**Kick-off: indoor retail and delivery robot**

Shopping centres and hotels want to sell and deliver drinks where a fixed machine has no place. We will build a self-driving robot that carries stock, shows it, and hands the customer the one item paid for. Operators buy small fleets, and their own staff restock them. We plan 400 a year, as a middle-priced product.

**Goods**
- 24 items, 15 kg in all, 0.8 kg each at most. At least eight are bottles up to 70 x 230 mm; the rest are cans of 66 x 115 mm.
- Item in hand within 30 s of payment, taken at 900 to 1,100 mm above the floor.
- Customers cannot reach the stock. No moving part at the hand-over point may press a finger with more than 25 N.

**Driving**
- At most 600 mm wide, 650 long and 1,350 high; at most 70 kg empty.
- At least 0.6 m/s; ramps of 1 in 12; sills of 10 mm.
- A push of 50 N at 1 m height must not tip it.
- It stops on touching a leg or wall. A stop button cuts all motion even if one contact fails. Assessors will work to ISO 13482.

**Duty and care**
- Eight hours on a charge, on a 24 V supply.
- It uses our present wall dock: two level contacts, 60 mm long, 96 and 116 mm above the floor, 29.4 V at 5 A, with an infrared beacon.
- One person restocks it from one side without tools. With a flat battery, staff can push it away.
- Dry indoor use, IP20, but drinks will be spilled on and in it.

**Making**
We assemble, wire and test in house, and have a general machine shop, sheet-metal work and printers. Regular suppliers cover castings, extrusions, mouldings, formed plastics, rubber, glass, springs, gears, circuit boards, painting and plating.

The designer's answer:

**1. What the robot must push, hold and carry**

I allow 60 kg empty, so 75 kg stocked. A ramp of 1 in 12 pulls it back with 75 x 9.81 x sin 4.76° = 61 N. Rolling adds about 15 N, and starting at 0.5 m/s² adds 38 N: 114 N in all. Inside, one item of 0.8 kg must rise to hand height without falling over.

**2. Twenty-four items inside 650 mm**

Fixed shelves would need a picker with a long sideways axis as well as a lift. A carousel brings every pocket to one place, so the picker needs only a short stroke.

Three trays of eight pockets have their pockets on a radius of 105 mm. Two trays of twelve would need about 155 mm. That moves the lift 50 mm forward and the tray's rim 50 mm back, so the robot grows from 557 to about 657 mm, over the limit. I take three trays: bottles below at 305 mm, cans at 565 and 725.

Tall dividers keep items upright. Each item stands in a loose flat-bottomed carrier, because a bottle's feet would straddle the picker's slot.

**3. Lifting an item out instead of pushing it**

Pushing a 230 mm bottle off a tray can tip it. Instead a 32 mm steel fork runs 100 mm into a slot under the pocket. The lift raises it through the slot, and the fork draws the item back over a 6 mm lip. The fork runs on a 9 mm profile rail; the carriage runs on a 12 mm rail up an aluminium mast, with 621 mm of travel. A constant-force spring of 11 N on the roof carries the carriage's own weight.

**4. Opening the top without letting a hand in**

A lid that opens on an empty shaft would invite a hand. Here the item first rises into a loose sleeve of 82 mm bore, leaving 6 mm round a bottle or 8 mm round a can. A light sensor just under the sleeve must see the item's full width before two leaves part, 54 mm each. The lift then creeps up. Anything caught at the sleeve's wall lifts the sleeve, which weighs about 0.2 N.

The carousel parks half a pocket off, so no pocket faces the front gap between its clear guards.

**5. Keeping both drive tyres on the floor**

Rigid drive wheels between casters lose grip in any dip. I put the robot on three unsprung swivel casters, one in front and two behind, and spring each drive wheel 10 mm either way on two ground posts. Two springs of 4.74 N/mm, pressed 13.5 mm, give 128 N. With the wheel's own weight each tyre carries about 169 N. At an assumed friction of 0.6 that is 200 N of grip for the pair, against the 114 N needed.

The price is a robot that leans on its wheel springs once a push unloads a rear caster.

**6. Stopping, and being pushed with a flat battery**

Each hub motor has a spring-applied brake of 4 N m: 2 x 4 / 0.0825 = 97 N, against 61 N on the ramp. A hand lever inside the service door frees both through cables. While it is down the door cannot shut, and the door switch keeps the wheels disabled.

The front bumper trips a light barrier after 1.5 mm of its 9 mm stroke. Both contacts of the stop button feed a safety relay, which drops two contactors in series.

**7. What each axis needs and gets**

| Axis | Needs | Gets |
|---|---|---|
| Each drive wheel | 114 x 0.0825 / 2 = 4.7 N m | 5 N m, 15 peak |
| Carousel | 0.19 kg m² to 60°/s in 0.5 s: 0.4 N m | 4.5 N m through 5:1 gears |
| Lift | 0.8 kg: 8 N, as the spring carries the 1.1 kg carriage | slips at 20 N; motor 1.2 / 0.0199 = 60 N |
| Fork | rail and gear friction | 20 N |
| Hatch | rail and strip friction | 11 N, stalls at 20 |

The last four use worm gearmotors, which hold without power. Two 6004 bearings carry the carousel; the lower one takes about 200 N of weight along the shaft, where half its static rating of 5,000 N is allowed.

**8. A frame that carries, and a skin that only covers**

The base is a 5 mm steel plate, low down where its weight helps. Pillars and guide posts carry a 6 mm aluminium floor. Slotted profiles and the mast join that to a 5 mm aluminium roof. Shells hang on blocks with oversize holes, since large formed parts vary.

**9. Power and moving leads**

A 24 V, 35 Ah lithium pack feeds a power board and a dispenser board. Brackets and wheel driver leave its tunnel no room to grow, so it is made of 49 cells of 5 Ah, seven in series. Each is 21.7 mm across and 70 high, and in rows of five they take 109 x 217 of the pack's 140 x 240 mm. The dock's 5 A needs at least 7 hours to fill it. The carriage's two leads run in an energy chain; the wheels have slack loops; the carousel needs no wire.

Bought: hub motors, gearmotors, rails, bearings, casters, dampers, constant-force spring, battery, wheel driver, computer, display, lidar, cameras, ultrasonic sensors, contactors and relay.

**10. Making 400 a year**

- Shells, side panels, door and bumper: 3 mm ABS, thermoformed and routed. Injection tools as large as the shells would not pay back.
- Collar, dish, deck, screen back, trays, chute and charging block: moulded ABS, since most have bosses, ribs, wells or ledges. Carriers and drip tray: moulded PP.
- Camera holders, item cup and sleeve: printed PA12.
- Plates and brackets: laser-cut, folded where needed.
- Shaft, flanges and bearing housings: turned. Wheel sliders: milled. Gears: hobbed.

**11. Assembly and service**

1. Fit casters, pillars, drives, bumper, battery and lidar to the base plate.
2. Build the floor with the carousel motor, mast and posts, screw it down, and add the lift drive and the guards.
3. Lower in the carousel, then fit carriage, board panel and roof.
4. Lay the belt on with its idler let down 14 mm, and screw the lift spring's band to the carriage.
5. Add collar and dish, then the head with hatch and screen.
6. Hang shells, charging block, door and side panels.

Staff restock through a rear opening of 270 x 624 mm; the carousel creeps only while a button is held. Two screws free the charging block, and the battery slides out behind it once its stop is removed.

**12. Check against the brief**

The changes asked for here are not yet in the model that follows, and they hold up its release.

| Target | Verdict |
|---|---|
| 600 x 650 x 1,350 mm | Met: 525 x 557 x 1,200, over bumper and charging strips |
| 70 kg empty | Met on the 60 kg estimate; to be weighed |
| 24 items, 15 kg, 0.8 kg each | Met: pockets for eight bottles and sixteen cans; 0.8 kg bends a tray's 2.6 x 45 mm rib with 8 x 72 / 877 = 0.7 N/mm², against about 40 for ABS |
| 30 s | About 20 s with a final creep of 20 mm/s; to be tested |
| Taken at 900 to 1,100 mm | Met: the opening slopes from 968 to 1,021; a bottle's cap stands at 1,147, but its body can be gripped below 1,100 |
| Stock out of reach | To be tested with a probe at the sleeve |
| 25 N on a finger | Leaves 20 N, empty lift 20 N either way, as its spring carries the carriage and the hub slips at 20 N. Without the spring the hub would have to slip at 30 N, and sinking, belt and weight could reach 41 N. The lift sinks only once the light beam shows the item gone, but a finger may still be there; to be tested |
| 0.6 m/s | Met: 0.7 |
| Ramp 1 in 12 | Met for drive and brakes: at its foot the drive wheels droop about 8 mm and grip falls to 113 N, still above the 76 N of a steady climb and the brakes' 97 |
| 10 mm sill | Missed by the sum: the 50 mm front caster needs 1.33 times its load, about 190 N against 200 N of grip, but the two 75 mm rear ones need 0.93 x 255 = 237 N. The drive tyres need a friction of 0.54, close to the assumed 0.6, which must be measured. The wheel springs must press harder; how much has to be worked out, as a push then lifts a caster sooner, and tested |
| 50 N at 1 m | Estimated to tip at 66 N m; to be tested |
| Stops on touch | From its creep of 0.05 m/s it needs 1 of the 7.5 mm left on the level, and 3 down a ramp, where only 97 - 61 = 36 N slows it; from 0.1 m/s it would need 10 there. To be tested with the brakes' delay. Missed from full speed, which needs 190 mm on the level and 510 down a ramp: a safety-rated scanner must replace the lidar and, with the ultrasonic sensors, slow the robot to that creep before contact. Its field has to be worked out, and it is larger and dearer. Missed at the front corners, sides and rear, as the bumper guards only the middle 374 mm of the front: contact edges, set clear of the wall dock, must stop it there too. It reverses and turns on the spot only at the creep |
| Stop button, one failed contact | Met by two channels and two contactors |
| ISO 13482 | To be assessed |
| Eight hours, 24 V | To be tested. The pack allows 35 x 24 / 8 = 105 W; electronics and contactors take about 51, released brakes 17. That leaves 37 W for driving, and rolling at 0.7 m/s takes 15 x 0.7 = 11 before losses. A 25 Ah pack would leave only 7, and the robot would have to stand for part of the day |
| Wall dock | Met: strips at 96 and 116 mm, with receiver |
| Restocking, pushing by hand | Met: rear door, brake lever |
| IP20, spills | Dish drains over its low front, carriers drain to a drip tray; to be tested. A spill through the open hatch falls down the lift's shaft, where a tray must be added |
| Middle price | Not costed; to be done before release |

Weak spots that stay open:
- At a push of 41 N m it leans about 2°, by estimate. The lean at 50 N m has to be worked out with the harder springs.
- Full braking in reverse, 97 N x 0.37 m = 36 N m, comes close to lifting a caster, and with harder wheel springs may lift it. At the creep, 75 x 0.05² / 2 = 0.09 J can raise the robot by only 0.13 mm on the level.
- A 10 mm sill must be taken square on; a bump that high under one rear caster uses up the droop of the drive wheel on that side. It needs more droop, unless the buyer agrees to square on.
- A can stands only 44 mm out of the deck. If fingertips can't draw it out in a trial, the lift must rise further.
- If the lift spring's band breaks, the sinking lift can press a finger with 20 + 11 = 31 N, over the 25 allowed. A switch that stops the lift when the band breaks must be added. Such bands tire, so it must be renewed before it has made the strokes its maker allows.

design.py (build123d, millimetres) builds the pieces and their assembly, and ends with product, the parts list, where each made piece names the folder of its shop programs. Its other words: bodies: what moves as one, the first standing still; joins: how the copies of a body hold; joints: a tree, each at 0 in the pose drawn; stops: copies that meet at the end of a range; couples: gears, screws, belts and cables; followers: pushed along until they touch; rolls: how it runs on the floor; springs: their two ends; cables: drawn only; order: each copy with the way it comes from, and how far; show: about six seconds of the product at work; along: threaded on before the wire is fixed; carries: the load of its use; yearly: how many are made in a year; spec: the ratings, loads, sizes and flows of such a product; drives: what moves each axis; tools: tool points with their payload. Part 1 of 5:

FILE: design.py
"""Indoor retail and delivery robot: a sprung two-wheel base, a carousel of 24 pockets, and a lift with a fork that hands one item up through a two-leaf hatch.

The front is -y and the robot's left is +x. The origin lies on the floor, on the centre line, 25 ahead of the drive axle.
"""

import math
from functools import cache

from build123d import *


# Skin. Triples hold at the floor, at half of SKIN_TOP and at SKIN_TOP.
SKIN_TOP = 1000
HALF_WIDTH = (263, 254, 235)
FRONT = (-283, -265, -209)
REAR = (264, 252, 238)
FRONT_FULLNESS = (3.05, 2.95, 2.6)
REAR_FULLNESS = 2.6
SEAM_Y = 45  # the shell is formed in two halves, which meet above each arch
SIDE_DRAFT = 1.3  # each shell narrows from the seam, to leave its tool
WALL = 3
GAP = 1  # between panels
BOND = 0.1  # glue line
SKIRT = 30  # ground clearance
TUCK_Z, TUCK_RADIUS, TUCK_ANGLE = SKIRT + 16, 30, 40  # below this height the skin curves in under the robot
SHOULDER_TOP, SHOULDER_LEVEL_Y, SHOULDER_DROP, SHOULDER_RUN = 972, 170, 101, 405
RIM_TOP, RIM_LEVEL_Y, RIM_DROP, RIM_RUN = 1056, 245, 132, 480
ARCH = [(184, 30), (164, 300), (121, 570), (62, 712), (28, 745)]  # half width ahead of the seam, height
ARCH_TOP, ARCH_REAR_SHARE = 753, 0.76
NECK = [(15, 782), (15, 797), (58, 873), (100, 885), (100, 910)]  # half of the V, as x and z
NECK_RADII = (4, 25, 30)
BUMPER_HALF, BUMPER_TOP, BUMPER_RADIUS = 187, 114, 6
BUMPER_PROUD = 5  # ahead of the shell, so that it meets a wall or a leg first
SLOT_HALF, SLOT_HEIGHT, SLOT_Z = 207, 25, 178
LOW_WINDOW, LOW_WINDOW_Z, LOW_CAMERA_TILT, HOOD_DEPTH = (80, 32), 319, 25, 30
SONAR_D, SONAR_Z, SONAR_PITCH, SIDE_SONAR_Y = 25, 400, 151, 84
EYE_D, EYE_X, EYE_Z, EYE_SLOT = 17, 25, 573, (18, 11)
RING_Z, RING_D, RING_HOLE, RING_PROUD, LIGHT_D, CAP_D = 744, 86, 64, 6, 56, 42
TOP_WINDOW, TOP_WINDOW_Z = (118, 28), 898
PANEL_SCREW = (67, 655)  # y, z
DOOR_HALF, DOOR_Z, DOOR_RADIUS, DOOR_GAP, DOOR_SWING = 135, (238, 862), 6, 2.5, 110
HINGE_X, HINGE_INSET, HINGE_PIN, HINGE_WASHER, DOOR_STOP = -112, 12, (6, 8), 1.6, (6, 16)
HINGE_BLOCK, HINGE_BLOCK_AT, HINGE_FEET, HINGE_THREAD, DOOR_STOP_DEPTH = (40, 25), (13, -7.5), [(0, -13), (26, -13)], 12, 9
ARM_T, ARM_WIDTH, ARM_ENDS, ARM_HOLES, ARM_STOP = 4, 14, (-20, 65), [(20, 1.7), (58, 0)], 16
DOOR_BLOCK = (22, 16, 16)
LOCK_X, LOCK_Z, LOCK_D, LOCK_FLATS = 106, 560, 19, 16  # double-D cut-out of a 19 mm cam lock
DOOR_RIB, DOOR_RIB_X = (15, 1.5, 540), 82  # square tube: side, wall and length
PORT, PORT_Z, PORT_FACE, PORT_DEPTH, PORT_WALL = (188, 95), 120, 265, 14, 2.4  # the charging block, which is also the battery's hatch
BLOCK, BLOCK_HOLE, BLOCK_LEAN = (38, 20, 20), 28, (0.8, 2.7)  # fixing blocks, bonded on the shells' checking fixture
FLOAT_D, WASHER, BLOCK_INSERT = 5.8, (9, 4.3, 0.8), (5, 8)  # a hole that lets an M4 screw float 0.9 each way, its washer, and an M4 insert
SEAM_TAB, ARCH_TAB_Z, SEAM_TAB_Z = 24, (260, 520), 820  # laps behind the seams

# Head
COLLAR_FOOT, COLLAR_INSET, COLLAR_STEP, COLLAR_LIP, COLLAR_WALL = 891, 4.2, 3.6, 5, 4
COLLAR_SAG, COLLAR_TAB, COLLAR_TAB_WIDTH = 28, 75, 55
DISH_WALL, DISH_Z, DISH_SLOPE, DISH_LEVEL_Y, DISH_CURVE = 3.4, 1032, 3.5, 110, 0.00078
DISH_OPENING = dict(centre=-55, half=152, front=133, rear=97)
SEAL, SEAL_CORNERS = (3, 1.6), [(175.5, -1), (151, -1), (134, 49)]  # foam tape, and its way under the screen's back
GRILLE_X, GRILLE_Y, GRILLE_PITCH, GRILLE_D = 196, 45, (6, 10), 3  # the water-repellent gauze under it is left out
GRILLE_ROWS = {-2: (-4, 2), -1: (-12, 2), 0: (-9, 2)}  # the first and last hole of each staggered row, in pitches
STOP_Y, STOP_D = 152, 22  # 22 mm panel hole of a stop button
CREASE_Z, DECK_SLOPE, SCREEN_BEND, CREASE_RADIUS = 1036, 22, 30, 50
DECK_HALF, DECK_LENGTH, DECK_STRAIGHT, DECK_FULLNESS = 177, 215, 11, 2.3
SCREEN_HEIGHT, SCREEN_EDGE, SCREEN_RADIUS = 208, 10, 8
VIEW, VIEW_S = (312, 166), 107  # the open area, and its middle above the crease
DISPLAY, VESA, VESA_POST, DISPLAY_CUSHION = (326, 180, 6), 75, 4, (14, 4)  # VESA 75, M4
LENS_V, LENS_D, MICROPHONE_X = -5, 7, (-48, -16)
BACK_WALL, HUMP_DEPTH, BACK_SCREWS = 2.5, 46, [(-20, 85), (20, 85)]
HATCH, HATCH_V, HATCH_RADII = (106, 140), -111, (30, 20)
LEAF_T, LEAF_PLAY, LEAF_TRAVEL = 5, 0.8, 54
HATCH_T, HATCH_RAIL_V, HATCH_RAIL, HATCH_PINION_V = 4, -25, 180, 6
DECK_BOSSES = [(x * k, v) for x, v in ((124, -115), (136, -50)) for k in (-1, 1)]
HEAD_DUCT, HEAD_DUCT_AT = (34, 16), (-100, 14)
RISER_V, SADDLE_HALF, SADDLE_Y, SADDLE_V = 43, 112, (-40, 30), (-110, -15)
HEAD_FEET, HEAD_TOE = [(119, -40), (119, -98), (-90, -98), (-119, -40)], 11  # all outside the carousel's guards
CHUTE_D, CHUTE_WALL, CHUTE_Z, CHUTE_SCREWS = 88, 2.5, 928, [(x, v) for x in (-46, 46) for v in (-170, -51)]
CHUTE_LEAD, CHUTE_MOUTH, CHUTE_WELL, BEAM_D = 2.5, 85.2, (9, 13), 4
SLEEVE, SLEEVE_COLLAR, SLEEVE_RING = (82, 1.2, 46), (87.4, 2.5), (92, 3)  # bore, wall and length of the loose sleeve that hangs in the chute's mouth
SLEEVE_Z = CHUTE_Z + CHUTE_LEAD + SLEEVE_COLLAR[1] - SLEEVE[2]
SLEEVE_TRAVEL = CHUTE_Z - SLEEVE_Z - SLEEVE_RING[1]

SHEET, PLATE = 2, 3
BASE_Z, BASE_T, BASE_INSET = 67, 5, 7.5
BASE_TOP = BASE_Z + BASE_T
FLOOR_Z, FLOOR_T = 205, 6
FLOOR_TOP = FLOOR_Z + FLOOR_T
WHEEL_D, WHEEL_WIDTH, TRACK, AXLE_Y = 165, 46, 430, 25  # 6.5 inch hub motor
HUB_BRAKE, BRAKE_SOCKET = (80, 14), (-52, 20, -37)  # the cover of its spring-applied brake, and where the Bowden cable of its hand release enters
AXLE_Z, AXLE_D, AXLE_FLAT = WHEEL_D / 2, 16, 6
GUIDE_X, GUIDE_Y, GUIDE_D, GUIDE_HEAD_D, WHEEL_TRAVEL = TRACK / 2 - 47, 45, 12, 18, 10
GUIDE_GROUND = GUIDE_D - 0.01  # g6
SLIDER, SLIDER_LUG, CAP_T, CAP_SCREW_Y = (36, 120, 40), 52, 8, 17
BUSH_D, BUSH_LENGTH, STOP_RING = 21, 57, (20, 3)  # linear ball bushing LM12LUU
SLIDER_Z = BASE_TOP + STOP_RING[1] + WHEEL_TRAVEL
SPRING_Z = SLIDER_Z + SLIDER[2]
WHEEL_SPRING = dict(wire=3, outer=28.5, active_coils=10.5, free_length=93.5, fitted_length=FLOOR_Z - SPRING_Z)
DAMPER, DAMPER_ROD, DAMPER_THREAD = (15, 60), (8, 50), 8  # diameter and length of its body and its rod; M5 at both ends
FRONT_CASTER = dict(wheel=50, width=38, trail=16, height=BASE_Z)
REAR_CASTER = dict(wheel=75, width=38, trail=19, height=97)
FRONT_CASTER_Y, REAR_CASTER_AT, CASTER_HOLES, CASTER_WELL = -224, (142, 167), 48, 100
CASTER_FEET, CASTER_SPACER = [(-24, -55), (58, -14), (-20, 57)], (12, 6.4, REAR_CASTER["height"] - BASE_TOP)  # round the well of the left rear caster
TIP_SKID, TIP_SKID_THREAD, TIP_SKIDS = (25, BASE_Z - 15), 22, [(-36, 238), (36, 238)]  # 15 off the floor, to clear a sill
PILLARS, PILLAR_D = [(-150, -172), (150, -172), (-86, 197), (86, 197)], 16
BATTERY, BATTERY_Y, BATTERY_PLAY = (140, 240, 90), 75, 0.5
DRIVER, DRIVER_Y, DRIVER_HOLES = (150, 97, 31), -112, (140, 70)
LIDAR, LIDAR_Y, LIDAR_HOLES, LIDAR_FOOT_X = (58, 58, 44), -244, 40, 46
BUMPER_PIN_X, BUMPER_PIN_Z, BUMPER_PIN_D, BUMPER_SEAT_Y = 110, 82, 8, -257
BUMPER_BLOCK, BUMPER_INSERT, BUMPER_GUIDE = (24, 16), (7, 12), (32, 45, 20)
BUMPER_TRAVEL, BUMPER_TRIP = BUMPER_PROUD + 4, 1.5
BUMPER_BORE = BUMPER_PIN_D + 0.8  # a knock on one end can cock the bumper without jamming it
BUMPER_SPRING = dict(wire=0.9, outer=11, active_coils=8, free_length=33, fitted_length=25)
BARRIER, BARRIER_GAP, BARRIER_NOSE, BARRIER_HOLES = (30, 36, 16), (15, 18), 3, [(-20, -11), (-20, 11)]  # forked light barrier
STRIP, STRIP_Y, STRIP_PITCH, SWITCH_X, SWITCH_WELL = (60, 8, 4), -14, 20, 54, (30, 24, 10)
TERMINAL_X, LUG_WINDOW = 11, (14, 7)  # a strip's terminal, and the window in which an angled M3 ring lug (DIN 46234) lies on the brass
REAR_SONAR_X, DOCK_EYE, DOCK_EYE_Y = 58, (24, 9), 27
PORT_SCREW, PORT_BRACKET, PORT_BRACKET_FEET = (83, -8), (20, 44, 48), [(0, -15), (0, -37)]

# Frame
ROOF_Z, ROOF_T = 888, 5
ROOF_TOP = ROOF_Z + ROOF_T
POST_LENGTH = ROOF_Z - FLOOR_TOP
PROFILE, PROFILE_LIP, PROFILE_SLOT, PROFILE_BORE = 20, 1.8, 6.2, 4.2  # 20 mm slotted profile, slot 6
GUARD_R, GUARD_T, GUARD_Z, GUARD_ARC, POST_ANGLES, GUARD_SCREW_Z = 156, 1, (280, 850), (16, 130), (55, 125), (325, 565, 805)
PANEL_X, PANEL_Y, PANEL_WIDTH, PANEL_FLANGE = -110, -120, 130, 26
BOARD, BOARD_R, BOARD_HOLES, BOARD_T, STANDOFF = (110, 130), 3, (100, 120), 1.6, 8
POWER_BOARD_Z, DISPENSER_BOARD_Z, COMPUTER_Z = 325, 490, 670
COMPUTER, COMPUTER_HOLES = (110, 140, 36), (80, 152)
RING_BOARD_D, RING_BOARD_HOLES = 54, 26
SOCKETS = {  # where the plugs stand on the boards
    "Power board": {"battery": (32, -46), "wheels": (-32, -46), "contactor 1": (9, -28), "contactor 2": (-9, -28), "charger": (47, -14), "main switch": (44, 4), "dispenser": (-47, -14),
                    "safety relay": (-47, 8), "coil 1": (-32, 2), "coil 2": (-16, 2), "computer": (-30, 54), "display": (-10, 54), "lidar": (10, 54), "fan": (30, 54), "frame": (-44, 26)},
    "Dispenser board": {"supply": (-44, -14), "computer": (-44, 12), **{name + " motor": (22 * k - 33, -54) for k, name in enumerate(("carousel", "hatch", "fork", "lift"))},
                        **{name: (14 * (k % 6) - 35, 55 - 12 * (k // 6)) for k, name in enumerate((
                            "door", "hatch shut", "hatch open", "beam lamp", "beam eye", "ring", "home", "stop", "fork", "lift low", "lift high", "item"))}, "jog": (-47.5, 41)},
    "Ring board": {"supply": (0, 0)},
}
DUCT, FLOOR_DUCT, ROOF_DUCT = (34, 90), (-168, -98), (-160, -90)
FAN, FAN_AT, FAN_HOLES = (60, 15), (-207, -10), 50
CONTACTOR, CONTACTOR_FEET, CONTACTORS_AT = (38, 58), [(-24, 0), (24, 0)], [(-208, 48), (-203, 98)]
SAFETY_RELAY, SAFETY_RELAY_FEET, SAFETY_RELAY_AT = (22.5, 80, 95), [(0, -45), (0, 45)], (-203, -96)
JOG_BOX, JOG_FEET, JOG_Z = (36, 18, 22), [(-24, 0), (24, 0)], 760
RELEASE_BOX, RELEASE_FEET, RELEASE_Z = (40, 18, 20), [(-25, 0), (-41, 0)], 365
RELEASE_PIVOT, RELEASE_HANDLE, RELEASE_SWING, BOWDEN_AT = (8, 0, 13), 70, 80, (6, 12)
TRUNKING, TRUNKING_AT, SLOT_COVER_Z = (200, 20, 10), (-15, -218), (320, 770)

# Carousel
CAROUSEL_Y, POCKETS, POCKET_R, TRAY_R, TRAY_T = 85, 8, 105, 150, 3
LEVELS = (305, 565, 725)
TRAY_RING_R, TRAY_RIB, TRAY_NECK, POCKET_D, POCKET_LIP, POCKET_SLOT, SLOT_END_R = 60, (2.6, 45), (31, 25), 76, 6, 38, 62
DIVIDER, DIVIDER_R = (3.2, 120), (72, 141)  # root and height; where it begins and ends
BACK_STOP, CHEEK = (76, 15), (117, 13)  # ribs across each divider, behind and beside the item: radius and length
TRAY_FLANGE, TRAY_HUB, TRAY_CIRCLE = (66, 5), (36, 22), 52
SHANK_HOLE_D, SHANK_HOLE_DEPTH = 4.2, 12  # in the shaft, for the plain shank of a tray's cross screw, ISO 10642 M4 x 35
SHAFT_D, BEARING, HOUSING_D, HOUSING_FLANGE, HOUSING_CIRCLE = 24, (20, 42, 12), 50, (74, 5), 62  # bearing 6004
HOUSING_SEAT = BEARING[1] + 0.02  # H7: the outer ring slides in by hand
SHAFT_Z = (FLOOR_TOP + HOUSING_FLANGE[1], ROOF_Z - HOUSING_FLANGE[1] - 0.8)  # its shoulders; the upper one is free of its bearing
MODULE, WHEEL_TEETH, PINION_TEETH, BACKLASH = 1.5, 90, 18, 0.1
GEAR_Z, GEAR_WIDTH, GEAR_HUB, GEAR_SCREW, FLAG_R = 222, 12, (40, 30), 21, 52
PINION_HUB, PINION_WIDTH = (20, 9), 14
DRIP_Z, DRIP, DRIP_HALF, DRIP_FEET, DRIP_FOOT_D = 260, (2, 11), 108, (190, 100), 12
CAN, BOTTLE, BOTTLE_FEET = (66, 115), (70, 230), (5, 46)  # 330 ml can, and 500 ml bottle with its feet and their circle
CARRIER, CARRIER_WALL, CARRIER_FLOOR, CARRIER_DRAIN = (73.5, 35), 1.2, 1.5, 8
PINION_TURN, PINION_SLIDE = 12, 18  # the drive lies three teeth behind the carousel's right, and slides outward to drop past the battery

# Lift and fork
LIFT_Y, FORK_Z, FORK_STROKE = -120, LEVELS[0] + 12, 100
CAN_WAIT = 515  # the rise at which a can plugs the sleeve, under the shut hatch; a bottle does so at 420
LIFT_SLIP = 20  # N at the belt, at which the pulley's slip hub gives way
LIFT_PULL = 11  # N of the constant-force spring that carries the carriage
LIFT_SPRING, LIFT_SPRING_FEET, LIFT_SPRING_AT = (34, 16, 34), [(7, -16), (7, 16)], (77, -165)  # its case on the roof, 4 beside the carriage's way
FORK_Y, FORK_WIDTH, FORK_TIP, FORK_RAIL_X, FORK_RAIL = (-197, -78.5), 32, 8, 31, 130
SMALL_MODULE, RACK_TEETH, RACK, RACK_HOLES = 1, 37, (10, 8), (8, 32)
RACK_LENGTH, RACK_HOLE_Y, SMALL_PINION_R = RACK_TEETH * math.pi * SMALL_MODULE, -5, PINION_TEETH * SMALL_MODULE / 2
FORK_RACK_X, FORK_PINION_Y = -4, -90
CARRIAGE_T, CARRIAGE_X, CARRIAGE_Y, LIFT_BLOCK_DROP, CLAMP_DROP, CLAMP_T = 3, 56, (-198, -69), 55, 28, 4
CUP_HALF, CUP_T, CUP_Z, CUP_BELT, CUP_WING, CUP_FOOT_T = 39.5, 1.5, (3, 40), (4, 6), 5, 3
MGN9 = dict(rail=(9, 6.5), pitch=20, sink=3.5, block=(29, 20), height=10, clear=2, holes=(10, 15), thread=3)  # profile rail MGN9C
MGN12 = dict(rail=(12, 8), pitch=25, sink=4.5, block=(46, 27), height=13, clear=3, holes=(20, 20), thread=3.5)  # profile rail MGN12H
LIFT_RAIL, LIFT_PAD = 665, (11, 26, 5)
MAST_X = CARRIAGE_X + MGN12["height"] + PROFILE
PULLEY_TEETH, BELT_PITCH, BELT_LENGTH, BELT_WIDTH, BELT_T, PULLEY_D = 25, 5, 1500, 9, 1.7, 38.6  # HTD 5M
PULLEY_X, BELT_Y, PULLEY_Z = CARRIAGE_X + BELT_T + PULLEY_D / 2, -88, 238
IDLER_Z = PULLEY_Z + (BELT_LENGTH - PULLEY_TEETH * BELT_PITCH) / 2
IDLER_SLOT = (14, 3)  # down to lay the belt on, and up to tension it
LIFT_MOTOR_Y = -70
BIG_MOTOR = dict(box=(58, 40, 33), nose=18, can=(31, 75), shaft=(8, 25), flat=3, screw=4, holes=[(x, y) for x in (-9, 31) for y in (-14, 14)])
SMALL_MOTOR = dict(box=(46, 32, 25), nose=15, can=(24, 46), shaft=(6, 12.5), flat=2.5, screw=3, holes=[(x, y) for x in (-9, 24) for y in (-9, 9)])
SENSOR, SENSOR_REACH, SENSOR_GAP, SPACER = (27, 12, 7), 20, 2, 12  # body, screw to tip, tip to target (it switches at 4), and the height of a spacer
CAMERA, CAMERA_EARS, CAMERA_EAR_DROP, CAMERA_PLUG = (66, 18, 9), 78, 10, (20, 10, 6)  # its USB-C socket is in one end
CLINCH_D, CLIP = 5.4, (8, 8, 7)  # hole of an M4 self-clinching nut, and a cable clip
CHAIN, CHAIN_BEND, CHAIN_X, CHAIN_Y = (20, 15), 28, -92, -151  # energy chain: width and height of a link, its radius, and the middle between its legs
CHAIN_END, CHAIN_END_HOLES, CHAIN_FIXED_Z, CHAIN_DROP, CHAIN_BIGHT_Z = 22, [(-4.5, 7), (4.5, 7)], 570, 35, 267
TROUGH_T, TROUGH_DEPTH, TROUGH_Z, TROUGH_PLAY, TROUGH_SCREW_Z = 1.5, 33, (222, 860), 2, (240, 408, 820)

CLEAR = {3: 3.4, 3.5: 4, 4: 4.5, 5: 5.5, 6: 6.6}  # clearance holes; a hole of a thread's own size is tapped
PITCH = {3: 0.5, 4: 0.7, 5: 0.8, 6: 1}
UP, DOWN = (Align.CENTER, Align.CENTER, Align.MIN), (Align.CENTER, Align.CENTER, Align.MAX)
FLIP = Rot(180, 0, 0)
SIDES = (1, -1)  # left, right


# ---------------------------------------------------------------- helpers

def sin(angle):
    return math.sin(math.radians(angle))


def cos(angle):
    return math.cos(math.radians(angle))


def tan(angle):
    return math.tan(math.radians(angle))


def steps(first, last, count):
    return [first + (last - first) * k / count for k in range(count + 1)]


def grid(dx, dy, x=0, y=0):
    return [(x + i * dx / 2, y + k * dy / 2) for i in (-1, 1) for k in (-1, 1)]


def mirrored(points):
    """A half outline at +x, closed by its mirror image."""
    return [*points, *[(-p[0], *p[1:]) for p in points[::-1] if p[0]]]


def seen_from_above(place, points):
    """x and y of points that are given in a place's own frame."""
    return [tuple((place * Pos(*p)).position)[:2] for p in points]


def rounded(corners):
    """A face through corners (x, y) or (x, y, radius)."""
    face = Face(Wire.make_polygon([c[:2] for c in corners]))
    for x, y, radius in (c for c in corners if len(c) > 2):
        face = face.fillet_2d(radius, [face.vertices().sort_by_distance((x, y, 0))[0]])
    return face if face.normal_at().Z > 0 else -face


def folded(points, t):
    """The section of a sheet whose middle runs through the points, bent at an inside radius of one thickness."""
    p = [Vector(*q) for q in points]
    ways = [(b - a).normalized() for a, b in zip(p, p[1:])]
    sides = []
    for side in (1, -1):
        row = []
        for q, a, b in zip(p, [ways[0], *ways], [*ways, ways[-1]]):
            corner = q + Vector(-a.Y - b.Y, a.X + b.X) * (side * t / 2 / (1 + a.dot(b)))
            turn = a.cross(b).Z * side
            row.append((corner.X, corner.Y, *([t if turn > 0 else 2 * t] if abs(turn) > 1e-6 else [])))
        sides += row[::side]
    return rounded(sides)


def holes(d, points, place=Location(), reach=12):
    """Holes along z of a place, through all that lies within reach of its plane."""
    with Locations(*[place * Pos(*p) for p in points]):
        Cylinder(d / 2, 2 * reach, mode=Mode.SUBTRACT)


def blind_threads(d, depth, places):
    """Tapped holes along +z of each place, on three more pitches of core hole."""
    with Locations(*places):
        Cylinder(d / 2, depth, align=UP, mode=Mode.SUBTRACT)
        Cylinder((d - PITCH[d]) / 2, depth + 3 * PITCH[d], align=UP, mode=Mode.SUBTRACT)


def countersinks(d, points, place):
    """Seats for ISO 10642 heads, flush with the place's plane."""
    with Locations(*[place * Pos(*p) for p in points]):
        CounterSinkHole(CLEAR[d] / 2, 1.12 * d, 6, 90)


def turned(profile):
    """Revolves corners (radius, z) about z."""
    revolve(Plane.XZ * rounded(profile), Axis.Z)


def slot(length, height):
    with BuildSketch() as sketch:
        SlotOverall(length, height)
    return sketch.sketch.face()


def pad(width, height, radius, x=0, y=0):
    return rounded([(x + i * width / 2, y + k * height / 2, radius) for i, k in ((-1, -1), (1, -1), (1, 1), (-1, 1))])


def spline(points, closed=False):
    return Edge.make_spline([Vector(p) for p in points], periodic=closed, parameters=list(range(len(points) + closed)))


def closed_by(curve, corners):
    """The face inside a curve and straight lines from its end, through the corners, to its start."""
    path = [curve @ 1, *[Vector(c) for c in corners], curve @ 0]
    return Face(Wire([curve, *[Edge.make_line(a, b) for a, b in zip(path, path[1:])]]))


def between_rings(rings, capped=False):
    """A solid of ruled bands from ring to ring: round to the first again, or shut by two flat rings."""
    curves = [spline(ring, closed=True) for ring in rings]
    bands = [Face.make_surface_from_curves(a, b) for a, b in zip(curves, curves[1:] + ([] if capped else curves[:1]))]
    return Solid(Shell(bands + ([Face(Wire([c])) for c in (curves[0], curves[-1])] if capped else []))).fix()


# ---------------------------------------------------------------- the skin

def tapered(sizes, z):
    low, middle, high = sizes
    t = 2 * z / SKIN_TOP - 1
    return middle + t * (high - low) / 2 + t * t * ((low + high) / 2 - middle)


def squircle(angle, fullness):
    r = (abs(cos(angle)) ** fullness + abs(sin(angle)) ** fullness) ** (-1 / fullness)
    return r * cos(angle), r * sin(angle)


def tuck(z, inset):
    """How far the skirt's blend draws the skin in. It runs on straight under the skirt."""
    r, drop = TUCK_RADIUS - inset, max(TUCK_Z - z, 0)
    arc = min(drop, r * sin(TUCK_ANGLE))
    return r - math.sqrt(r * r - arc * arc) + (drop - arc) * tan(TUCK_ANGLE)


def wall(angle, z, inset=0, half=0):
    """A point of the skin. Angle 0 is the left seam and -90 the front; half (-1 front, 1 rear) runs that shell on past the seam."""
    def outer(a):
        way = half or (1 if sin(a) > 0 else -1)
        u, v = squircle(a, REAR_FULLNESS if way > 0 else tapered(FRONT_FULLNESS, z))
        y = v * abs(tapered(REAR if way > 0 else FRONT, z) - SEAM_Y)
        return complex(u * (tapered(HALF_WIDTH, z) - tan(SIDE_DRAFT) * y * way), SEAM_Y + y)
    along = outer(angle + 0.01) - outer(angle - 0.01)
    point = outer(angle) + 1j * along / abs(along) * (inset + tuck(z, inset))
    return Vector(point.real, point.imag, z)


def solve(function, low, high):
    rising = function(high) > function(low)
    for _ in range(32):
        middle = (low + high) / 2
        low, high = (low, middle) if (function(middle) > 0) == rising else (middle, high)
    return low


def front_angle(x, z, inset=0):
    return solve(lambda a: wall(a, z, inset).X - x, -180, 0)


def rear_angle(x, z, inset=0):
    return solve(lambda a: wall(a, z, inset).X - x, 0, 180)


def side_angle(y, z, side=1, inset=0):
    angle = solve(lambda a: wall(a, z, inset).Y - y, -90, 90)
    return angle if side > 0 else 180 - angle


def on_wall(angle, z, inset=0):
    """A place on the skin: z points out of it, y up along it."""
    along, rise = wall(angle + 0.1, z) - wall(angle - 0.1, z), wall(angle, z + 1) - wall(angle, z - 1)
    return Plane(wall(angle, z, inset), along, along.cross(rise)).location


def upright_at(angle, z, inset):
    """An upright place on a chord of the skin that is as wide as a fixing block, with x pointing out."""
    half = BLOCK[1] / (wall(angle + 1, z) - wall(angle - 1, z)).length
    a, b = wall(angle - half, z, inset), wall(angle + half, z, inset)
    return Plane((a + b) / 2, (b - a).cross(Vector(0, 0, 1)), (0, 0, 1)).location


def shoulder(y):
    return SHOULDER_TOP - SHOULDER_DROP * (max(SHOULDER_LEVEL_Y - y, 0) / SHOULDER_RUN) ** 1.85


def rim(y):
    return RIM_TOP - RIM_DROP * (max(RIM_LEVEL_Y - y, 0) / RIM_RUN) ** 2.15


def dish_floor(y):
    return DISH_Z + (y - DISH_LEVEL_Y) * tan(DISH_SLOPE) - DISH_CURVE * max(DISH_LEVEL_Y - y, 0) ** 2


def plan(z, inset):
    halves = [[wall(a, z, inset) for a in steps(first, first + 180, 30)] for first in (0, 180)]
    for half in halves:
        half[0].Y = half[-1].Y = SEAM_Y
    return Wire([spline(half) for half in halves])


@cache
def skin(inset):
    blend, upright = (Solid.make_loft([plan(z, inset) for z in steps(*span, 5)]).faces().sort_by(Axis.Z) for span in ((SKIRT - 1, TUCK_Z), (TUCK_Z, SKIN_TOP)))
    return Solid(Shell([*blend[:-1], *upright[1:]])).fix()


def plate_outline(z, inset):
    """The skin's plan in arcs, for plates that are cut flat."""
    points = [tuple(wall(a, z, inset))[:2] for a in steps(0, 360, 40)]
    return Face(Wire([Edge.make_three_point_arc(*points[k:k + 3]) for k in range(0, 40, 2)]))


def arch_curve(grow=0):
    """The edge of a side panel, as y and z."""
    rows = [(ARCH[0][0] + 1, 0), *ARCH]
    ahead = [(SEAM_Y - w - grow, z + grow * (z / ARCH_TOP) ** 8) for w, z in rows]
    behind = [(SEAM_Y + w * ARCH_REAR_SHARE + grow, z + grow * (z / ARCH_TOP) ** 8) for w, z in rows[::-1]]
    return Edge.make_spline([Vector(p) for p in (*ahead, (SEAM_Y, ARCH_TOP + grow), *behind)])


def shell_half(way):
    """The front (-1) or rear (1) wall between skirt and shoulder, less both arches."""
    line = spline([(y, shoulder(y)) for y in steps(-300, SHOULDER_LEVEL_Y, 20)])
    with BuildPart() as half:
        extrude(Plane.YZ * closed_by(line, [(300, SHOULDER_TOP), (300, SKIRT), (-300, SKIRT)]), 300, both=True)
        split(bisect_by=Plane((0, SEAM_Y + way * GAP / 2, 0), z_dir=(0, way, 0)))
        extrude(Plane.YZ * closed_by(arch_curve(GAP), []), 310, both=True, mode=Mode.SUBTRACT)
        add(skin(0), mode=Mode.INTERSECT)
        add(skin(WALL), mode=Mode.SUBTRACT)
    return half.part


def neck_outline():
    return rounded(mirrored([(*p, *NECK_RADII[k:k + 1]) for k, p in enumerate(NECK)]))


def bumper_outline(grow=0, low=SKIRT):
    return rounded(mirrored([(BUMPER_HALF + grow, low), (BUMPER_HALF + grow, BUMPER_TOP + grow, BUMPER_RADIUS + grow)]))


def door_outline(grow=0):
    return pad(2 * (DOOR_HALF + grow), DOOR_Z[1] - DOOR_Z[0] + 2 * grow, DOOR_RADIUS + grow, y=sum(DOOR_Z) / 2)


FRONT_OPENINGS = {  # as x and z
    "V": neck_outline(),
    "ring": Pos(0, RING_Z) * Face(Wire.make_circle(RING_HOLE / 2 + 0.5)),
    "projector": Pos(0, EYE_Z) * slot(*EYE_SLOT),
    "low window": Pos(0, LOW_WINDOW_Z) * slot(*LOW_WINDOW),
    "lidar slot": Pos(0, SLOT_Z) * slot(2 * SLOT_HALF, SLOT_HEIGHT),
    "bumper": bumper_outline(GAP, 0),
}
REAR_OPENINGS = {"door": door_outline(), "charging port": pad(PORT[0] + 2 * GAP, PORT[1] + 2 * GAP, 6 + GAP, y=PORT_Z)}
FRONT_SONARS = [on_wall(front_angle(x, SONAR_Z), SONAR_Z) for x in (-SONAR_PITCH, 0, SONAR_PITCH)]
SIDE_SONARS = [on_wall(side_angle(SIDE_SONAR_Y, SONAR_Z, k), SONAR_Z) for k in SIDES]
EYES = [on_wall(front_angle(x, EYE_Z), EYE_Z) for x in (-EYE_X, EYE_X)]
PANEL_SEAT = wall(side_angle(*PANEL_SCREW), PANEL_SCREW[1])
PANEL_SEATS = [Plane((k * PANEL_SEAT.X, *PANEL_SCREW), z_dir=(k, 0, 0)).location for k in SIDES]
LOCK = on_wall(rear_angle(LOCK_X, LOCK_Z), LOCK_Z)


@cache
def make_front_shell():
    with BuildPart() as shell:
        add(shell_half(-1))
        extrude([Plane.XZ.offset(100) * face for face in FRONT_OPENINGS.values()], 200, dir=(0, -1, 0), mode=Mode.SUBTRACT)
        for place in FRONT_SONARS:
            holes(SONAR_D, [(0, 0)], place)
        for place in EYES:
            holes(EYE_D, [(0, 0)], place)
    return shell.part


@cache
def make_rear_shell():
    with BuildPart() as shell:
        add(shell_half(1))
        extrude([Plane.XZ.offset(-150) * face for face in REAR_OPENINGS.values()], 150, dir=(0, 1, 0), mode=Mode.SUBTRACT)
    return shell.part


@cache
def make_left_panel():
    with BuildPart() as panel:
        extrude(Plane.YZ.offset(150) * closed_by(arch_curve(), []), 150, dir=(1, 0, 0))
        split(bisect_by=Plane.XY.offset(SKIRT))
        add(skin(0), mode=Mode.INTERSECT)
        add(skin(WALL), mode=Mode.SUBTRACT)
        holes(SONAR_D, [(0, 0)], SIDE_SONARS[0])
        countersinks(4, [(0, 0)], PANEL_SEATS[0])
    return panel.part


@cache
def make_right_panel():
    with BuildPart() as panel:
        add(make_left_panel())
        mirror(about=Plane.YZ, mode=Mode.REPLACE)
    return panel.part


def lock_outline(grow=0):
    with BuildSketch() as outline:
        Circle(LOCK_D / 2 + grow)
        Rectangle(2 * LOCK_D, LOCK_FLATS + 2 * grow, mode=Mode.INTERSECT)
    return outline.sketch.face()


@cache
def make_service_door():
    with BuildPart() as door:
        extrude(Plane.XZ.offset(-150) * door_outline(-DOOR_GAP), 150, dir=(0, 1, 0))
        add(skin(0), mode=Mode.INTERSECT)
        add(skin(WALL), mode=Mode.SUBTRACT)
        extrude(LOCK * lock_outline(0.1), 12, both=True, mode=Mode.SUBTRACT)
    return door.part


@cache
def make_bumper():
    with BuildPart() as bumper:
        extrude(Plane.XZ.offset(100) * bumper_outline(), 200, dir=(0, -1, 0))
        add(skin(0), mode=Mode.INTERSECT)
        add(skin(WALL), mode=Mode.SUBTRACT)
    return bumper.part


def fixing_block(lean, hole=FLOAT_D):
    """An ABS block whose end at x = 0 is bonded to a shell."""
    length, width, height = BLOCK
    shift = tan(lean) * height / 2
    with BuildPart() as block:
        extrude(Plane.XZ * rounded([(-length, -height / 2), (shift, -height / 2), (-shift, height / 2), (-length, height / 2)]), width / 2, both=True)
        holes(hole, [(-BLOCK_HOLE, 0)])
    return block.part


@cache
def make_foot_block():
    return fixing_block(BLOCK_LEAN[0])


@cache
def make_roof_block():
    return fixing_block(BLOCK_LEAN[1])


@cache
def make_collar_block():
    return fixing_block(BLOCK_LEAN[1], BLOCK_INSERT[0])


@cache
def make_seam_tab():
    """One half is bonded behind a shell's edge, and the next cover lies on the other."""
    with BuildPart() as tab:
        extrude(pad(SEAM_TAB, SEAM_TAB, 3), -WALL)
    return tab.part


def behind_seam(angle, z):
    """A place on a chord of the wall's inside that is as wide as a tab."""
    half = SEAM_TAB / (wall(angle + 1, z) - wall(angle - 1, z)).length
    a, b = (wall(angle + k * half, z, WALL + BOND) for k in (-1, 1))
    return Plane((a + b) / 2, b - a, (b - a).cross(wall(angle, z + 1) - wall(angle, z - 1))).location


def arch_tabs(first, last):
    """Places behind the stretch of both arches that lies between two shares of their length."""
    arch = arch_curve(GAP / 2)
    return [behind_seam(side_angle((arch @ solve(lambda t: (arch @ t).Y - z, first, last)).X, z, k), z) for k in SIDES for z in ARCH_TAB_Z]


SEAM_TABS = [*[behind_seam(a, SEAM_TAB_Z) for a in (0, 180)], *arch_tabs(0, 0.5), *arch_tabs(0.5, 1)]  # six on the front shell, four on the rear


# ---------------------------------------------------------------- collar and dish

RING_ANGLES = steps(0, 360, 72)[:-1]


def collar_inset(angle):
    """Above the shoulder the collar steps in, most at the sides."""
    return COLLAR_INSET + 0.4 + COLLAR_STEP * cos(angle) ** 2


def collar_foot(point):
    ahead = max(SEAM_Y - point.Y, 0) / (SEAM_Y - tapered(FRONT, COLLAR_FOOT))
    return COLLAR_FOOT - ahead ** 8 * COLLAR_SAG - (point.Y < 0) * COLLAR_TAB * math.exp(-(point.X / COLLAR_TAB_WIDTH) ** 2)


def ring(inset, height):
    """Points all round the skin: inset from it by a function of the angle, as high as a function of the point."""
    points = []
    for angle in RING_ANGLES:
        point = wall(angle, SHOULDER_TOP, inset(angle))
        for _ in range(4):
            point = wall(angle, height(point), inset(angle))
        points.append(point)
    return points


@cache
def rim_ring(inset, drop):
    """A ring inside the collar's top edge, and lower than it."""
    top = ring(collar_inset, lambda p: rim(p.Y))
    return [wall(a, p.Z, collar_inset(a) + inset) - Vector(0, 0, drop) for a, p in zip(RING_ANGLES, top)]


@cache
def collar_rings():
    """The collar's outside from its foot to the tip of its ledge, and its inside from there back."""
    def side(more, lower):
        return [ring(lambda a: COLLAR_INSET + more, collar_foot),
                ring(lambda a: COLLAR_INSET + more, lambda p: shoulder(p.Y) - lower),
                ring(lambda a: collar_inset(a) + more, lambda p: shoulder(p.Y) + 3 - lower)]
    seat = DISH_WALL + BOND
    outside = [*side(0, 0), rim_ring(-0.15, 1.5), rim_ring(1.5, 0), rim_ring(COLLAR_LIP, 0), rim_ring(COLLAR_LIP + 0.1, seat), rim_ring(COLLAR_LIP + 4, seat)]
    inside = [rim_ring(COLLAR_LIP + 3.9, seat + 2), rim_ring(COLLAR_WALL - 0.4, seat + 1.2), *side(COLLAR_WALL, 1.5)[::-1]]
    return outside, inside


def top_window_way():
    return Solid.extrude(Plane.XZ.offset(200) * Pos(0, TOP_WINDOW_Z) * slot(*TOP_WINDOW), (0, -200, 0))


@cache
def make_collar():
    outside, inside = collar_rings()
    with BuildPart() as collar:
        add(between_rings(outside + inside))
        add(top_window_way(), mode=Mode.SUBTRACT)
    return collar.part


@cache
def dish_rings():
    """The dish's top from its edge to its opening, and its underside from there back."""
    edge, brow = rim_ring(COLLAR_LIP + 0.4, 0), rim_ring(COLLAR_LIP + 5, 0)
    foot, opening = [], []
    for angle, p in zip(RING_ANGLES, brow):
        q = wall(angle, p.Z, collar_inset(angle) + COLLAR_LIP + 6 + 1.1 * (p.Z - dish_floor(p.Y)))
        u, v = squircle(angle, 4 if sin(angle) > 0 else 2.4)
        foot.append(q)
        opening.append(Vector(u * DISH_OPENING["half"], DISH_OPENING["centre"] + v * DISH_OPENING["rear" if v > 0 else "front"]))
    middle = [(a + b) / 2 for a, b in zip(foot, opening)]
    top = [edge, brow, *[[Vector(p.X, p.Y, dish_floor(p.Y)) for p in points] for points in (foot, middle, opening)]]
    return top, [[p - Vector(0, 0, DISH_WALL) for p in points] for points in top[::-1]]


GRILLE = [(k * (GRILLE_X + i * GRILLE_PITCH[0]), GRILLE_Y + (n + i % 2 / 2) * GRILLE_PITCH[1]) for k in SIDES for i, (first, last) in GRILLE_ROWS.items() for n in range(first, last + 1)]
STOP_BUTTON = Pos(0, STOP_Y, dish_floor(STOP_Y)) * Rot(DISH_SLOPE, 0, 0)


@cache
def make_rim_dish():
    top, under = dish_rings()
    with BuildPart() as dish:
        add(between_rings(top + under))
        holes(GRILLE_D, [(x, y, dish_floor(y)) for x, y in GRILLE])
        holes(STOP_D + 0.6, [(0, STOP_Y)], Pos(0, 0, DISH_Z), 30)
    return dish.part


# ---------------------------------------------------------------- deck, screen and hatch
# The deck's frame: origin at the crease, y (called v) up the slope, z out of the deck. The screen's frame is bent further, y called s.

DECK = Pos(0, 0, CREASE_Z) * Rot(DECK_SLOPE, 0, 0)
TO_SCREEN = Rot(SCREEN_BEND, 0, 0)
SCREEN = DECK * TO_SCREEN
LEAF_TOP = -WALL - LEAF_PLAY
HATCH_PLATE_TOP = LEAF_TOP - LEAF_T - MGN9["height"]
DISPLAY_BACK = -WALL - BOND - DISPLAY[2] - VESA_POST - DISPLAY_CUSHION[1]


def in_frame(frame, y, z):
    """y and z of the product as y and z of a frame that is turned about x."""
    return tuple((frame.inverse() * Pos(0, y, z)).position)[1:]


def deck_nose(inset):
    return [(u * (DECK_HALF - inset), v * (DECK_LENGTH - DECK_STRAIGHT - inset) - DECK_STRAIGHT) for u, v in (squircle(a, DECK_FULLNESS) for a in steps(180, 360, 24))]


def deck_outline(inset, z):
    """The deck's plan at a height of its frame, with 1 degree of draft."""
    inset += z * tan(1)
    half, top, radius = DECK_HALF - inset, SCREEN_HEIGHT * cos(SCREEN_BEND) + 2 - inset, SCREEN_RADIUS + 2 - inset
    curve = Edge.make_spline([Vector(p) for p in deck_nose(inset)], [Vector(0, -1), Vector(0, 1)])
    face = closed_by(curve, [(half, top), (-half, top)])
    return Pos(0, 0, z) * face.fillet_2d(radius, face.vertices().group_by(Axis.Y)[-1]).outer_wire()


def deck_body(inset):
    """All that lies under the deck's and the screen's face, inset from the outside."""
    crease = inset * tan(SCREEN_BEND / 2)
    side = rounded([(-260, -inset), (crease, -inset, CREASE_RADIUS + inset), (crease + 260, 260 * tan(SCREEN_BEND) - inset), (crease + 260, -45), (-260, -45)])
    with BuildPart() as body:
        add(Solid.make_loft([deck_outline(inset, z) for z in (-40 - inset, 120)], ruled=True))
        extrude(Plane.YZ * side, 200, both=True, mode=Mode.INTERSECT)
        if inset < 2:
            crown = [f for f in body.faces() if f.normal_at().Z > 0.5]
            fillet([e for f in crown for e in f.edges() if sum(e in g.edges() for g in crown) == 1], 2.5 - inset)
    return body.part


def under_deck(lift=0):
    """What lies below the deck's rim: the dish's floor, then the plane of the screen's back edge."""
    def behind(y):
        return (SCREEN.inverse() * Pos(0, y, dish_floor(y) + GAP)).position.Z + SCREEN_EDGE
    meet = solve(behind, -60, 60)
    line = spline([in_frame(DECK, y, dish_floor(y) + GAP) for y in steps(-280, meet, 12)])
    end = line @ 1 + Vector(cos(SCREEN_BEND), sin(SCREEN_BEND)) * 330
    return Pos(-300, 0, lift) * Solid.extrude(Plane.YZ * closed_by(line, [end, (end.X, -120), ((line @ 0).X, -120)]), (600, 0, 0))


def deck_openings():
    """Hatch, display, lens and microphones, as faces to be cut along the deck's z."""
    (width, length), (ahead, behind) = HATCH, HATCH_RADII
    return [rounded(mirrored([(width / 2, HATCH_V - length / 2, ahead), (width / 2, HATCH_V + length / 2, behind)])),
            pad(VIEW[0], VIEW[1] * cos(SCREEN_BEND), 2, y=VIEW_S * cos(SCREEN_BEND) + 1),
            Pos(0, LENS_V) * Face(Wire.make_circle(LENS_D / 2)), *[Pos(x, LENS_V) * Face(Wire.make_circle(1)) for x in MICROPHONE_X]]


@cache
def make_deck():
    with BuildPart() as deck:
        add(deck_body(0))
        add(deck_body(WALL), mode=Mode.SUBTRACT)
        add(under_deck(), mode=Mode.SUBTRACT)
        extrude(deck_openings(), 130, dir=(0, 0, 1), both=True, mode=Mode.SUBTRACT)
        with Locations(*[(x, v, HATCH_PLATE_TOP) for x, v in DECK_BOSSES]):
            Cone(3.6, 3.9, -HATCH_PLATE_TOP - 1, align=UP)
            Cone(1.45, 1.3, -HATCH_PLATE_TOP - WALL, align=UP, mode=Mode.SUBTRACT)
    return deck.part


def hump(inset):
    """The bulge of the screen's back, over the bracket and the hatch drive."""
    root = -SCREEN_EDGE - BACK_WALL
    sections = []
    for z in (root + 1 + 3 * inset, inset - HUMP_DEPTH):
        t = (z - root) / (-HUMP_DEPTH - root)
        half, top = 153 - 18 * t - 1.15 * inset, 188 - 70 * t - 2.3 * inset
        sections.append(Pos(0, 0, z) * pad(2 * half, top + 60, 24 - inset, y=(top - 60) / 2))
    return Solid.make_loft([face.outer_wire() for face in sections], ruled=True)

def above_dish():
    """In the screen's frame: the plane on which the screen's back ends, just over the dish."""
    a, b = (Vector(0, *in_frame(SCREEN, y, dish_floor(y) + 1.5 * GAP)) for y in (0, 60))
    return Plane(a, (1, 0, 0), Vector(1, 0, 0).cross(b - a))


@cache
def make_screen_back():
    seat = DISPLAY_BACK - HATCH_T
    top = SCREEN_HEIGHT - SCREEN_EDGE * tan(SCREEN_BEND)
    with BuildPart() as back:
        extrude(Pos(0, 0, -SCREEN_EDGE) * pad(2 * DECK_HALF - 3, top + 60, SCREEN_RADIUS, y=(top - 60) / 2), -BACK_WALL)
        add(hump(0))
        add(hump(BACK_WALL), mode=Mode.SUBTRACT)
        with Locations(*[(x, s, seat) for x, s in BACK_SCREWS]):
            Cone(7.8, 7.2, HUMP_DEPTH + seat - 1, align=DOWN)
        with Locations(*[(x, s, seat - BACK_WALL) for x, s in BACK_SCREWS]):
            Cone(5.6, 5, HUMP_DEPTH, align=DOWN, mode=Mode.SUBTRACT)
        holes(CLEAR[4], BACK_SCREWS, Pos(0, 0, seat))
        split(bisect_by=above_dish())
    return back.part


@cache
def make_deck_seal():
    """Foam tape on the dish, squeezed by the rims of the deck and the screen's back. Spills run round it, and off over the low front of the rim."""
    def on_dish(x, v):
        return x, solve(lambda y: in_frame(DECK, y, dish_floor(y) + GAP)[0] - v, -260, 60)
    width, height = SEAL
    nose = spline([on_dish(*p) for p in deck_nose(WALL / 2)[1:-1]])
    way = closed_by(nose, mirrored(SEAL_CORNERS)).outer_wire()
    outer, inner = sorted((Face(way.offset_2d(k * width / 2)) for k in SIDES), key=lambda face: -face.area)
    floor = spline([(y, dish_floor(y)) for y in steps(-220, 80, 12)])
    below = Plane.YZ * closed_by(floor, [(80, ROOF_Z), (-220, ROOF_Z)])
    with BuildPart() as seal:
        extrude(Pos(0, 0, ROOF_TOP) * (outer - inner), RIM_TOP - ROOF_TOP, dir=(0, 0, 1))
        extrude(Pos(0, 0, height - 2 * BOND) * below, 200, both=True, mode=Mode.INTERSECT)
        extrude(Pos(0, 0, -2 * BOND) * below, 200, both=True, mode=Mode.SUBTRACT)
    return seal.part


PEG_D = 4.2  # hole and body of an M3 self-clinching standoff, which also serves as an end stop
LEAF_BLOCK_X = (MGN9["block"][0] + PEG_D) / 2
HATCH_PINION = Pos(0, HATCH_PINION_V, LEAF_TOP - LEAF_T - RACK[1])
HATCH_RACK_TAIL = 56
HATCH_RACKS = [HATCH_PINION * Rot(0, 0, turn) * Pos(-HATCH_RACK_TAIL, -SMALL_PINION_R) for turn in (180, 0)]  # left, right
RACK_SCREWS = [(x, RACK_HOLE_Y) for x in RACK_HOLES]
LEAF_SCREWS = [grid(*MGN9["holes"], k * LEAF_BLOCK_X, HATCH_RAIL_V) + seen_from_above(rack, RACK_SCREWS) for k, rack in zip(SIDES, HATCH_RACKS)]
LEAF_EDGE, LEAF_FRONT = HATCH[0] / 2 + 4, HATCH_V - HATCH[1] / 2 - 7


def leaf(corners, screws):
    with BuildPart() as part:
        extrude(rounded(corners), -LEAF_T)
        countersinks(3, screws, Location())
    return part.part


@cache
def make_left_leaf():
    """Its arm reaches round the other leaf's rack to the far side of the pinion."""
    tail, near, far = HATCH_RAIL_V + 12, HATCH_PINION_V + SMALL_PINION_R, HATCH_PINION_V + SMALL_PINION_R + 14
    return leaf([(0.3, LEAF_FRONT), (LEAF_EDGE, LEAF_FRONT, 28), (LEAF_EDGE, tail - 22, 4), (84, tail - 16, 4), (84, far, 6), (16, far, 3), (16, near - 1, 3),
                 (65, near - 1, 3), (65, tail, 3), (0.3, tail)], LEAF_SCREWS[0])


@cache
def make_right_leaf():
    tail, far = HATCH_RAIL_V + 12, HATCH_PINION_V - SMALL_PINION_R + 1
    return leaf([(-0.3, LEAF_FRONT), (-LEAF_EDGE, LEAF_FRONT, 28), (-LEAF_EDGE, far, 4), (-16, far, 3), (-16, tail, 3), (-0.3, tail)], LEAF_SCREWS[1])


# ---------------------------------------------------------------- fittings of the front

LINER_WALL, LINER_DRAFT = 2.5, 1
LINER_BACK = wall(front_angle(SLOT_HALF + 4, SLOT_Z, WALL), SLOT_Z, WALL).Y + 5


def liner_body(grow):
    """The pocket behind the lidar slot, or the same grown by its wall."""
    front = tapered(FRONT, SLOT_Z)
    ends = []
    for y in (front - 10 + grow, LINER_BACK + grow):
        more = 2 * (grow - (y - front - 20) * tan(LINER_DRAFT))
        ends.append(Plane.XZ.offset(-y) * slot(2 * SLOT_HALF + 2 + more, SLOT_HEIGHT + more).outer_wire())
    return Solid.make_loft(ends, ruled=True)


def inside_slot(inset):
    curve = spline([tuple(wall(a, SLOT_Z + SLOT_HEIGHT / 2, inset))[:2] for a in steps(-175, -5, 30)])
    return Solid.extrude(Pos(0, 0, -80) * closed_by(curve, []), (0, 0, 160))


def lidar_notch():
    """Room for the lidar in the liner's floor and back; it widens toward the back, from where it is moulded."""
    half = LIDAR[0] / 2 + 1
    ends = [Plane.XZ.offset(-y) * pad(2 * (half + more), 40, 1, y=SLOT_HEIGHT / 2 - 22.5 + more).outer_wire() for y, more in ((-290, 0), (LINER_BACK + 10, 1))]
    return Solid.make_loft(ends, ruled=True)


@cache
def make_lidar_liner():
    with BuildPart() as liner:
        add(liner_body(LINER_WALL))
        add(inside_slot(WALL + BOND), mode=Mode.INTERSECT)
        add(liner_body(0), mode=Mode.SUBTRACT)
        add(lidar_notch(), mode=Mode.SUBTRACT)
    return liner.part


# Each camera's place is the middle of its face, z looking out.
TOP_CAMERA = Plane((0, wall(-90, TOP_WINDOW_Z, COLLAR_INSET + COLLAR_WALL).Y + 1.2, TOP_WINDOW_Z), (1, 0, 0), (0, -1, 0)).location
MID_CAMERA = on_wall(-90, EYE_Z, WALL + 1.5)
LOW_CAMERA = Plane(wall(-90, LOW_WINDOW_Z), (1, 0, 0), (0, -1, 0)).location * Rot(LOW_CAMERA_TILT, 0, 0) * Pos(0, 0, -HOOD_DEPTH)
CAMERA_SCREWS = [(-k * CAMERA_EARS / 2, -CAMERA_EAR_DROP) for k in SIDES]


def camera_holder(place, size, inset, throat=None):
    """A printed frame whose face follows the wall that it is bonded to, with a gap in one end for the camera's plug."""
    with BuildPart() as holder:
        extrude(Pos(0, 0, -CAMERA[2]) * pad(*size, 8), 70)
        add(place.inverse() * skin(inset), mode=Mode.INTERSECT)
        Box(CAMERA[0] + 0.6, CAMERA[1] + 0.6, 160, mode=Mode.SUBTRACT)
        with Locations((-size[0] / 2, 0, -CAMERA[2])):
            Box(size[0], CAMERA_PLUG[1] + 1, CAMERA[2] - 1 if throat else 70, align=UP, mode=Mode.SUBTRACT)
        if throat:
            extrude(slot(*throat), 80, mode=Mode.SUBTRACT)
        holes(2.3, CAMERA_SCREWS, Pos(0, 0, -CAMERA[2]), 9)
    return holder.part


@cache
def make_top_camera_holder():
    return camera_holder(TOP_CAMERA, (130, 40), COLLAR_INSET + COLLAR_WALL + 0.7 + BOND)


@cache
def make_mid_camera_holder():
    return camera_holder(MID_CAMERA, (90, 30), WALL + BOND)


@cache
def make_low_camera_hood():
    throat = (LOW_WINDOW[0], LOW_WINDOW[1] * cos(LOW_CAMERA_TILT))
    return camera_holder(LOW_CAMERA, (throat[0] + 8, throat[1] + 7), WALL + BOND, throat)


@cache
def make_top_window():
    """Tinted acrylic that is clear to infrared."""
    with BuildPart() as window:
        extrude(slot(TOP_WINDOW[0] - 0.4, TOP_WINDOW[1] - 0.5), -2)
    return window.part


RING = on_wall(-90, RING_Z)
LIGHT_BACK, LIGHT_BOSS, LIGHT_THREAD, CAP_T_RING = -8, 35, 8, 2


@cache
def make_ring_bezel():
    with BuildPart() as bezel:
        turned([(LIGHT_D / 2, -WALL), (RING_HOLE / 2 - 0.5, -WALL), (RING_HOLE / 2, 0.5 - WALL), (RING_HOLE / 2, 0), (RING_D / 2, 0), (RING_D / 2, 2), (RING_D / 2 - 3, RING_PROUD - 1.5),
                (RING_D / 2 - 8, RING_PROUD), (LIGHT_D / 2, RING_PROUD)])
    return bezel.part


@cache
def make_light_ring():
    """A light guide: the lamps shine into its back, and its front shows round the cap."""
    r = LIGHT_D / 2 - 0.05
    with BuildPart() as guide:
        turned([(0, LIGHT_BACK), (LIGHT_BOSS / 2, LIGHT_BACK), (LIGHT_BOSS / 2, LIGHT_BACK + 3), (r - 0.5, LIGHT_BACK + 3), (r, LIGHT_BACK + 3.5), (r, RING_PROUD), (CAP_D / 2, RING_PROUD),
                (CAP_D / 2, RING_PROUD - CAP_T_RING), (0, RING_PROUD - CAP_T_RING)])
        blind_threads(3, LIGHT_THREAD, [Pos(k * RING_BOARD_HOLES / 2, 0, LIGHT_BACK) for k in SIDES])
    return guide.part


@cache
def make_ring_cap():
    with BuildPart() as cap:
        Cylinder(CAP_D / 2 - 0.15, CAP_T_RING, align=UP)
    return cap.part


# ---------------------------------------------------------------- fittings of the rear

# The door turns on a leaning axis just inside the wall, between one block on the floor plate and one under the roof.
HINGE_ENDS = [wall(rear_angle(HINGE_X, z, HINGE_INSET), z, HINGE_INSET) for z in DOOR_Z]
DOOR_AXIS = (HINGE_ENDS[1] - HINGE_ENDS[0]).normalized()
HINGE_LEAN = Rot(DOOR_AXIS.get_angle(Vector(0, 0, 1)), 0, 0)
HINGE_SEATS = [Pos(p) * HINGE_LEAN * turn for p, turn in zip(HINGE_ENDS, (Location(), FLIP))]  # z points into the door
DOOR_BLOCK_INSET = WALL + 3 * BOND + DOOR_BLOCK[1] / 2


def arm_turn(end):
    """How far an arm is turned about the axis, for its far hole to lie in a block on the door."""
    far = wall(rear_angle(HINGE_X + ARM_HOLES[1][0] - 1, end.Z, DOOR_BLOCK_INSET), end.Z, DOOR_BLOCK_INSET) - end
    return Rot(0, 0, math.degrees(math.atan2(far.Y, far.X)))


def on_door(point):
    """A place inside the door, with x along the wall and z parallel to the door's axis."""
    out = on_wall(rear_angle(point.X, point.Z, DOOR_BLOCK_INSET), point.Z).z_axis.direction
    return Plane(point, out.cross(DOOR_AXIS), DOOR_AXIS).location


ARMS = [Pos(p) * HINGE_LEAN * arm_turn(p) * Pos(0, 0, z) for p, z in zip(HINGE_ENDS, (HINGE_WASHER, -(HINGE_PIN[1] + ARM_T) / 2))]
DOOR_BLOCKS = [on_door((arm * Pos(*p, z)).position) * turn for arm, z, turn in zip(ARMS, (ARM_T, 0), (Location(), FLIP)) for p in ARM_HOLES]
DOOR_STOPS = [Pos(p) * HINGE_LEAN * arm_turn(p) * Rot(0, 0, DOOR_SWING) * Pos(-ARM_STOP, -(ARM_WIDTH + DOOR_STOP[0]) / 2) * turn for p, turn in zip(HINGE_ENDS, (Location(), FLIP))]
KEEPER = on_wall(rear_angle(DOOR_HALF + 4, LOCK_Z), LOCK_Z, DOOR_BLOCK_INSET) * Rot(90, 0, 0) * Pos(0, 0, -DOOR_BLOCK[2] / 2)
RIB_PLACE = on_wall(rear_angle(DOOR_RIB_X, sum(DOOR_Z) / 2), sum(DOOR_Z) / 2, WALL + 5.5 * BOND + DOOR_RIB[0] / 2) * Rot(90, 0, 0)
CAM_DEPTH, CAM_REACH = 21.5, 30


def hinge_places(k):
    """In the lower (0) or upper (1) block's own coordinates: the mouths of its pin's, its stop's and its two screws' holes, z pointing in."""
    own, foot = Pos(-HINGE_ENDS[k]), (FLOOR_TOP, ROOF_Z)[k] - DOOR_Z[k]
    return own * HINGE_SEATS[k] * FLIP, own * DOOR_STOPS[k] * FLIP, [Pos(x, y, foot) * Rot(180 * k, 0, 0) for x, y in HINGE_FEET]


def hinge_block(k):
    """Origin on the door's axis, in the face that is cut square to it."""
    (length, width), (x, y), (pin, stop, feet) = HINGE_BLOCK, HINGE_BLOCK_AT, hinge_places(k)
    ahead, behind, foot, slope = y - width / 2, y + width / 2, feet[0].position.Z, -DOOR_AXIS.Y / DOOR_AXIS.Z
    with BuildPart() as block:
        extrude(Plane.YZ.offset(x) * rounded([(ahead, foot), (behind, foot), (behind, behind * slope), (ahead, ahead * slope)]), length / 2, both=True)
        blind_threads(5, HINGE_THREAD, [pin, *feet])
        holes(DOOR_STOP[0] - 0.03, [(0, 0)], stop, DOOR_STOP_DEPTH + 1)
    return block.part


@cache
def make_lower_hinge_block():
    return hinge_block(0)


@cache
def make_upper_hinge_block():
    return hinge_block(1)
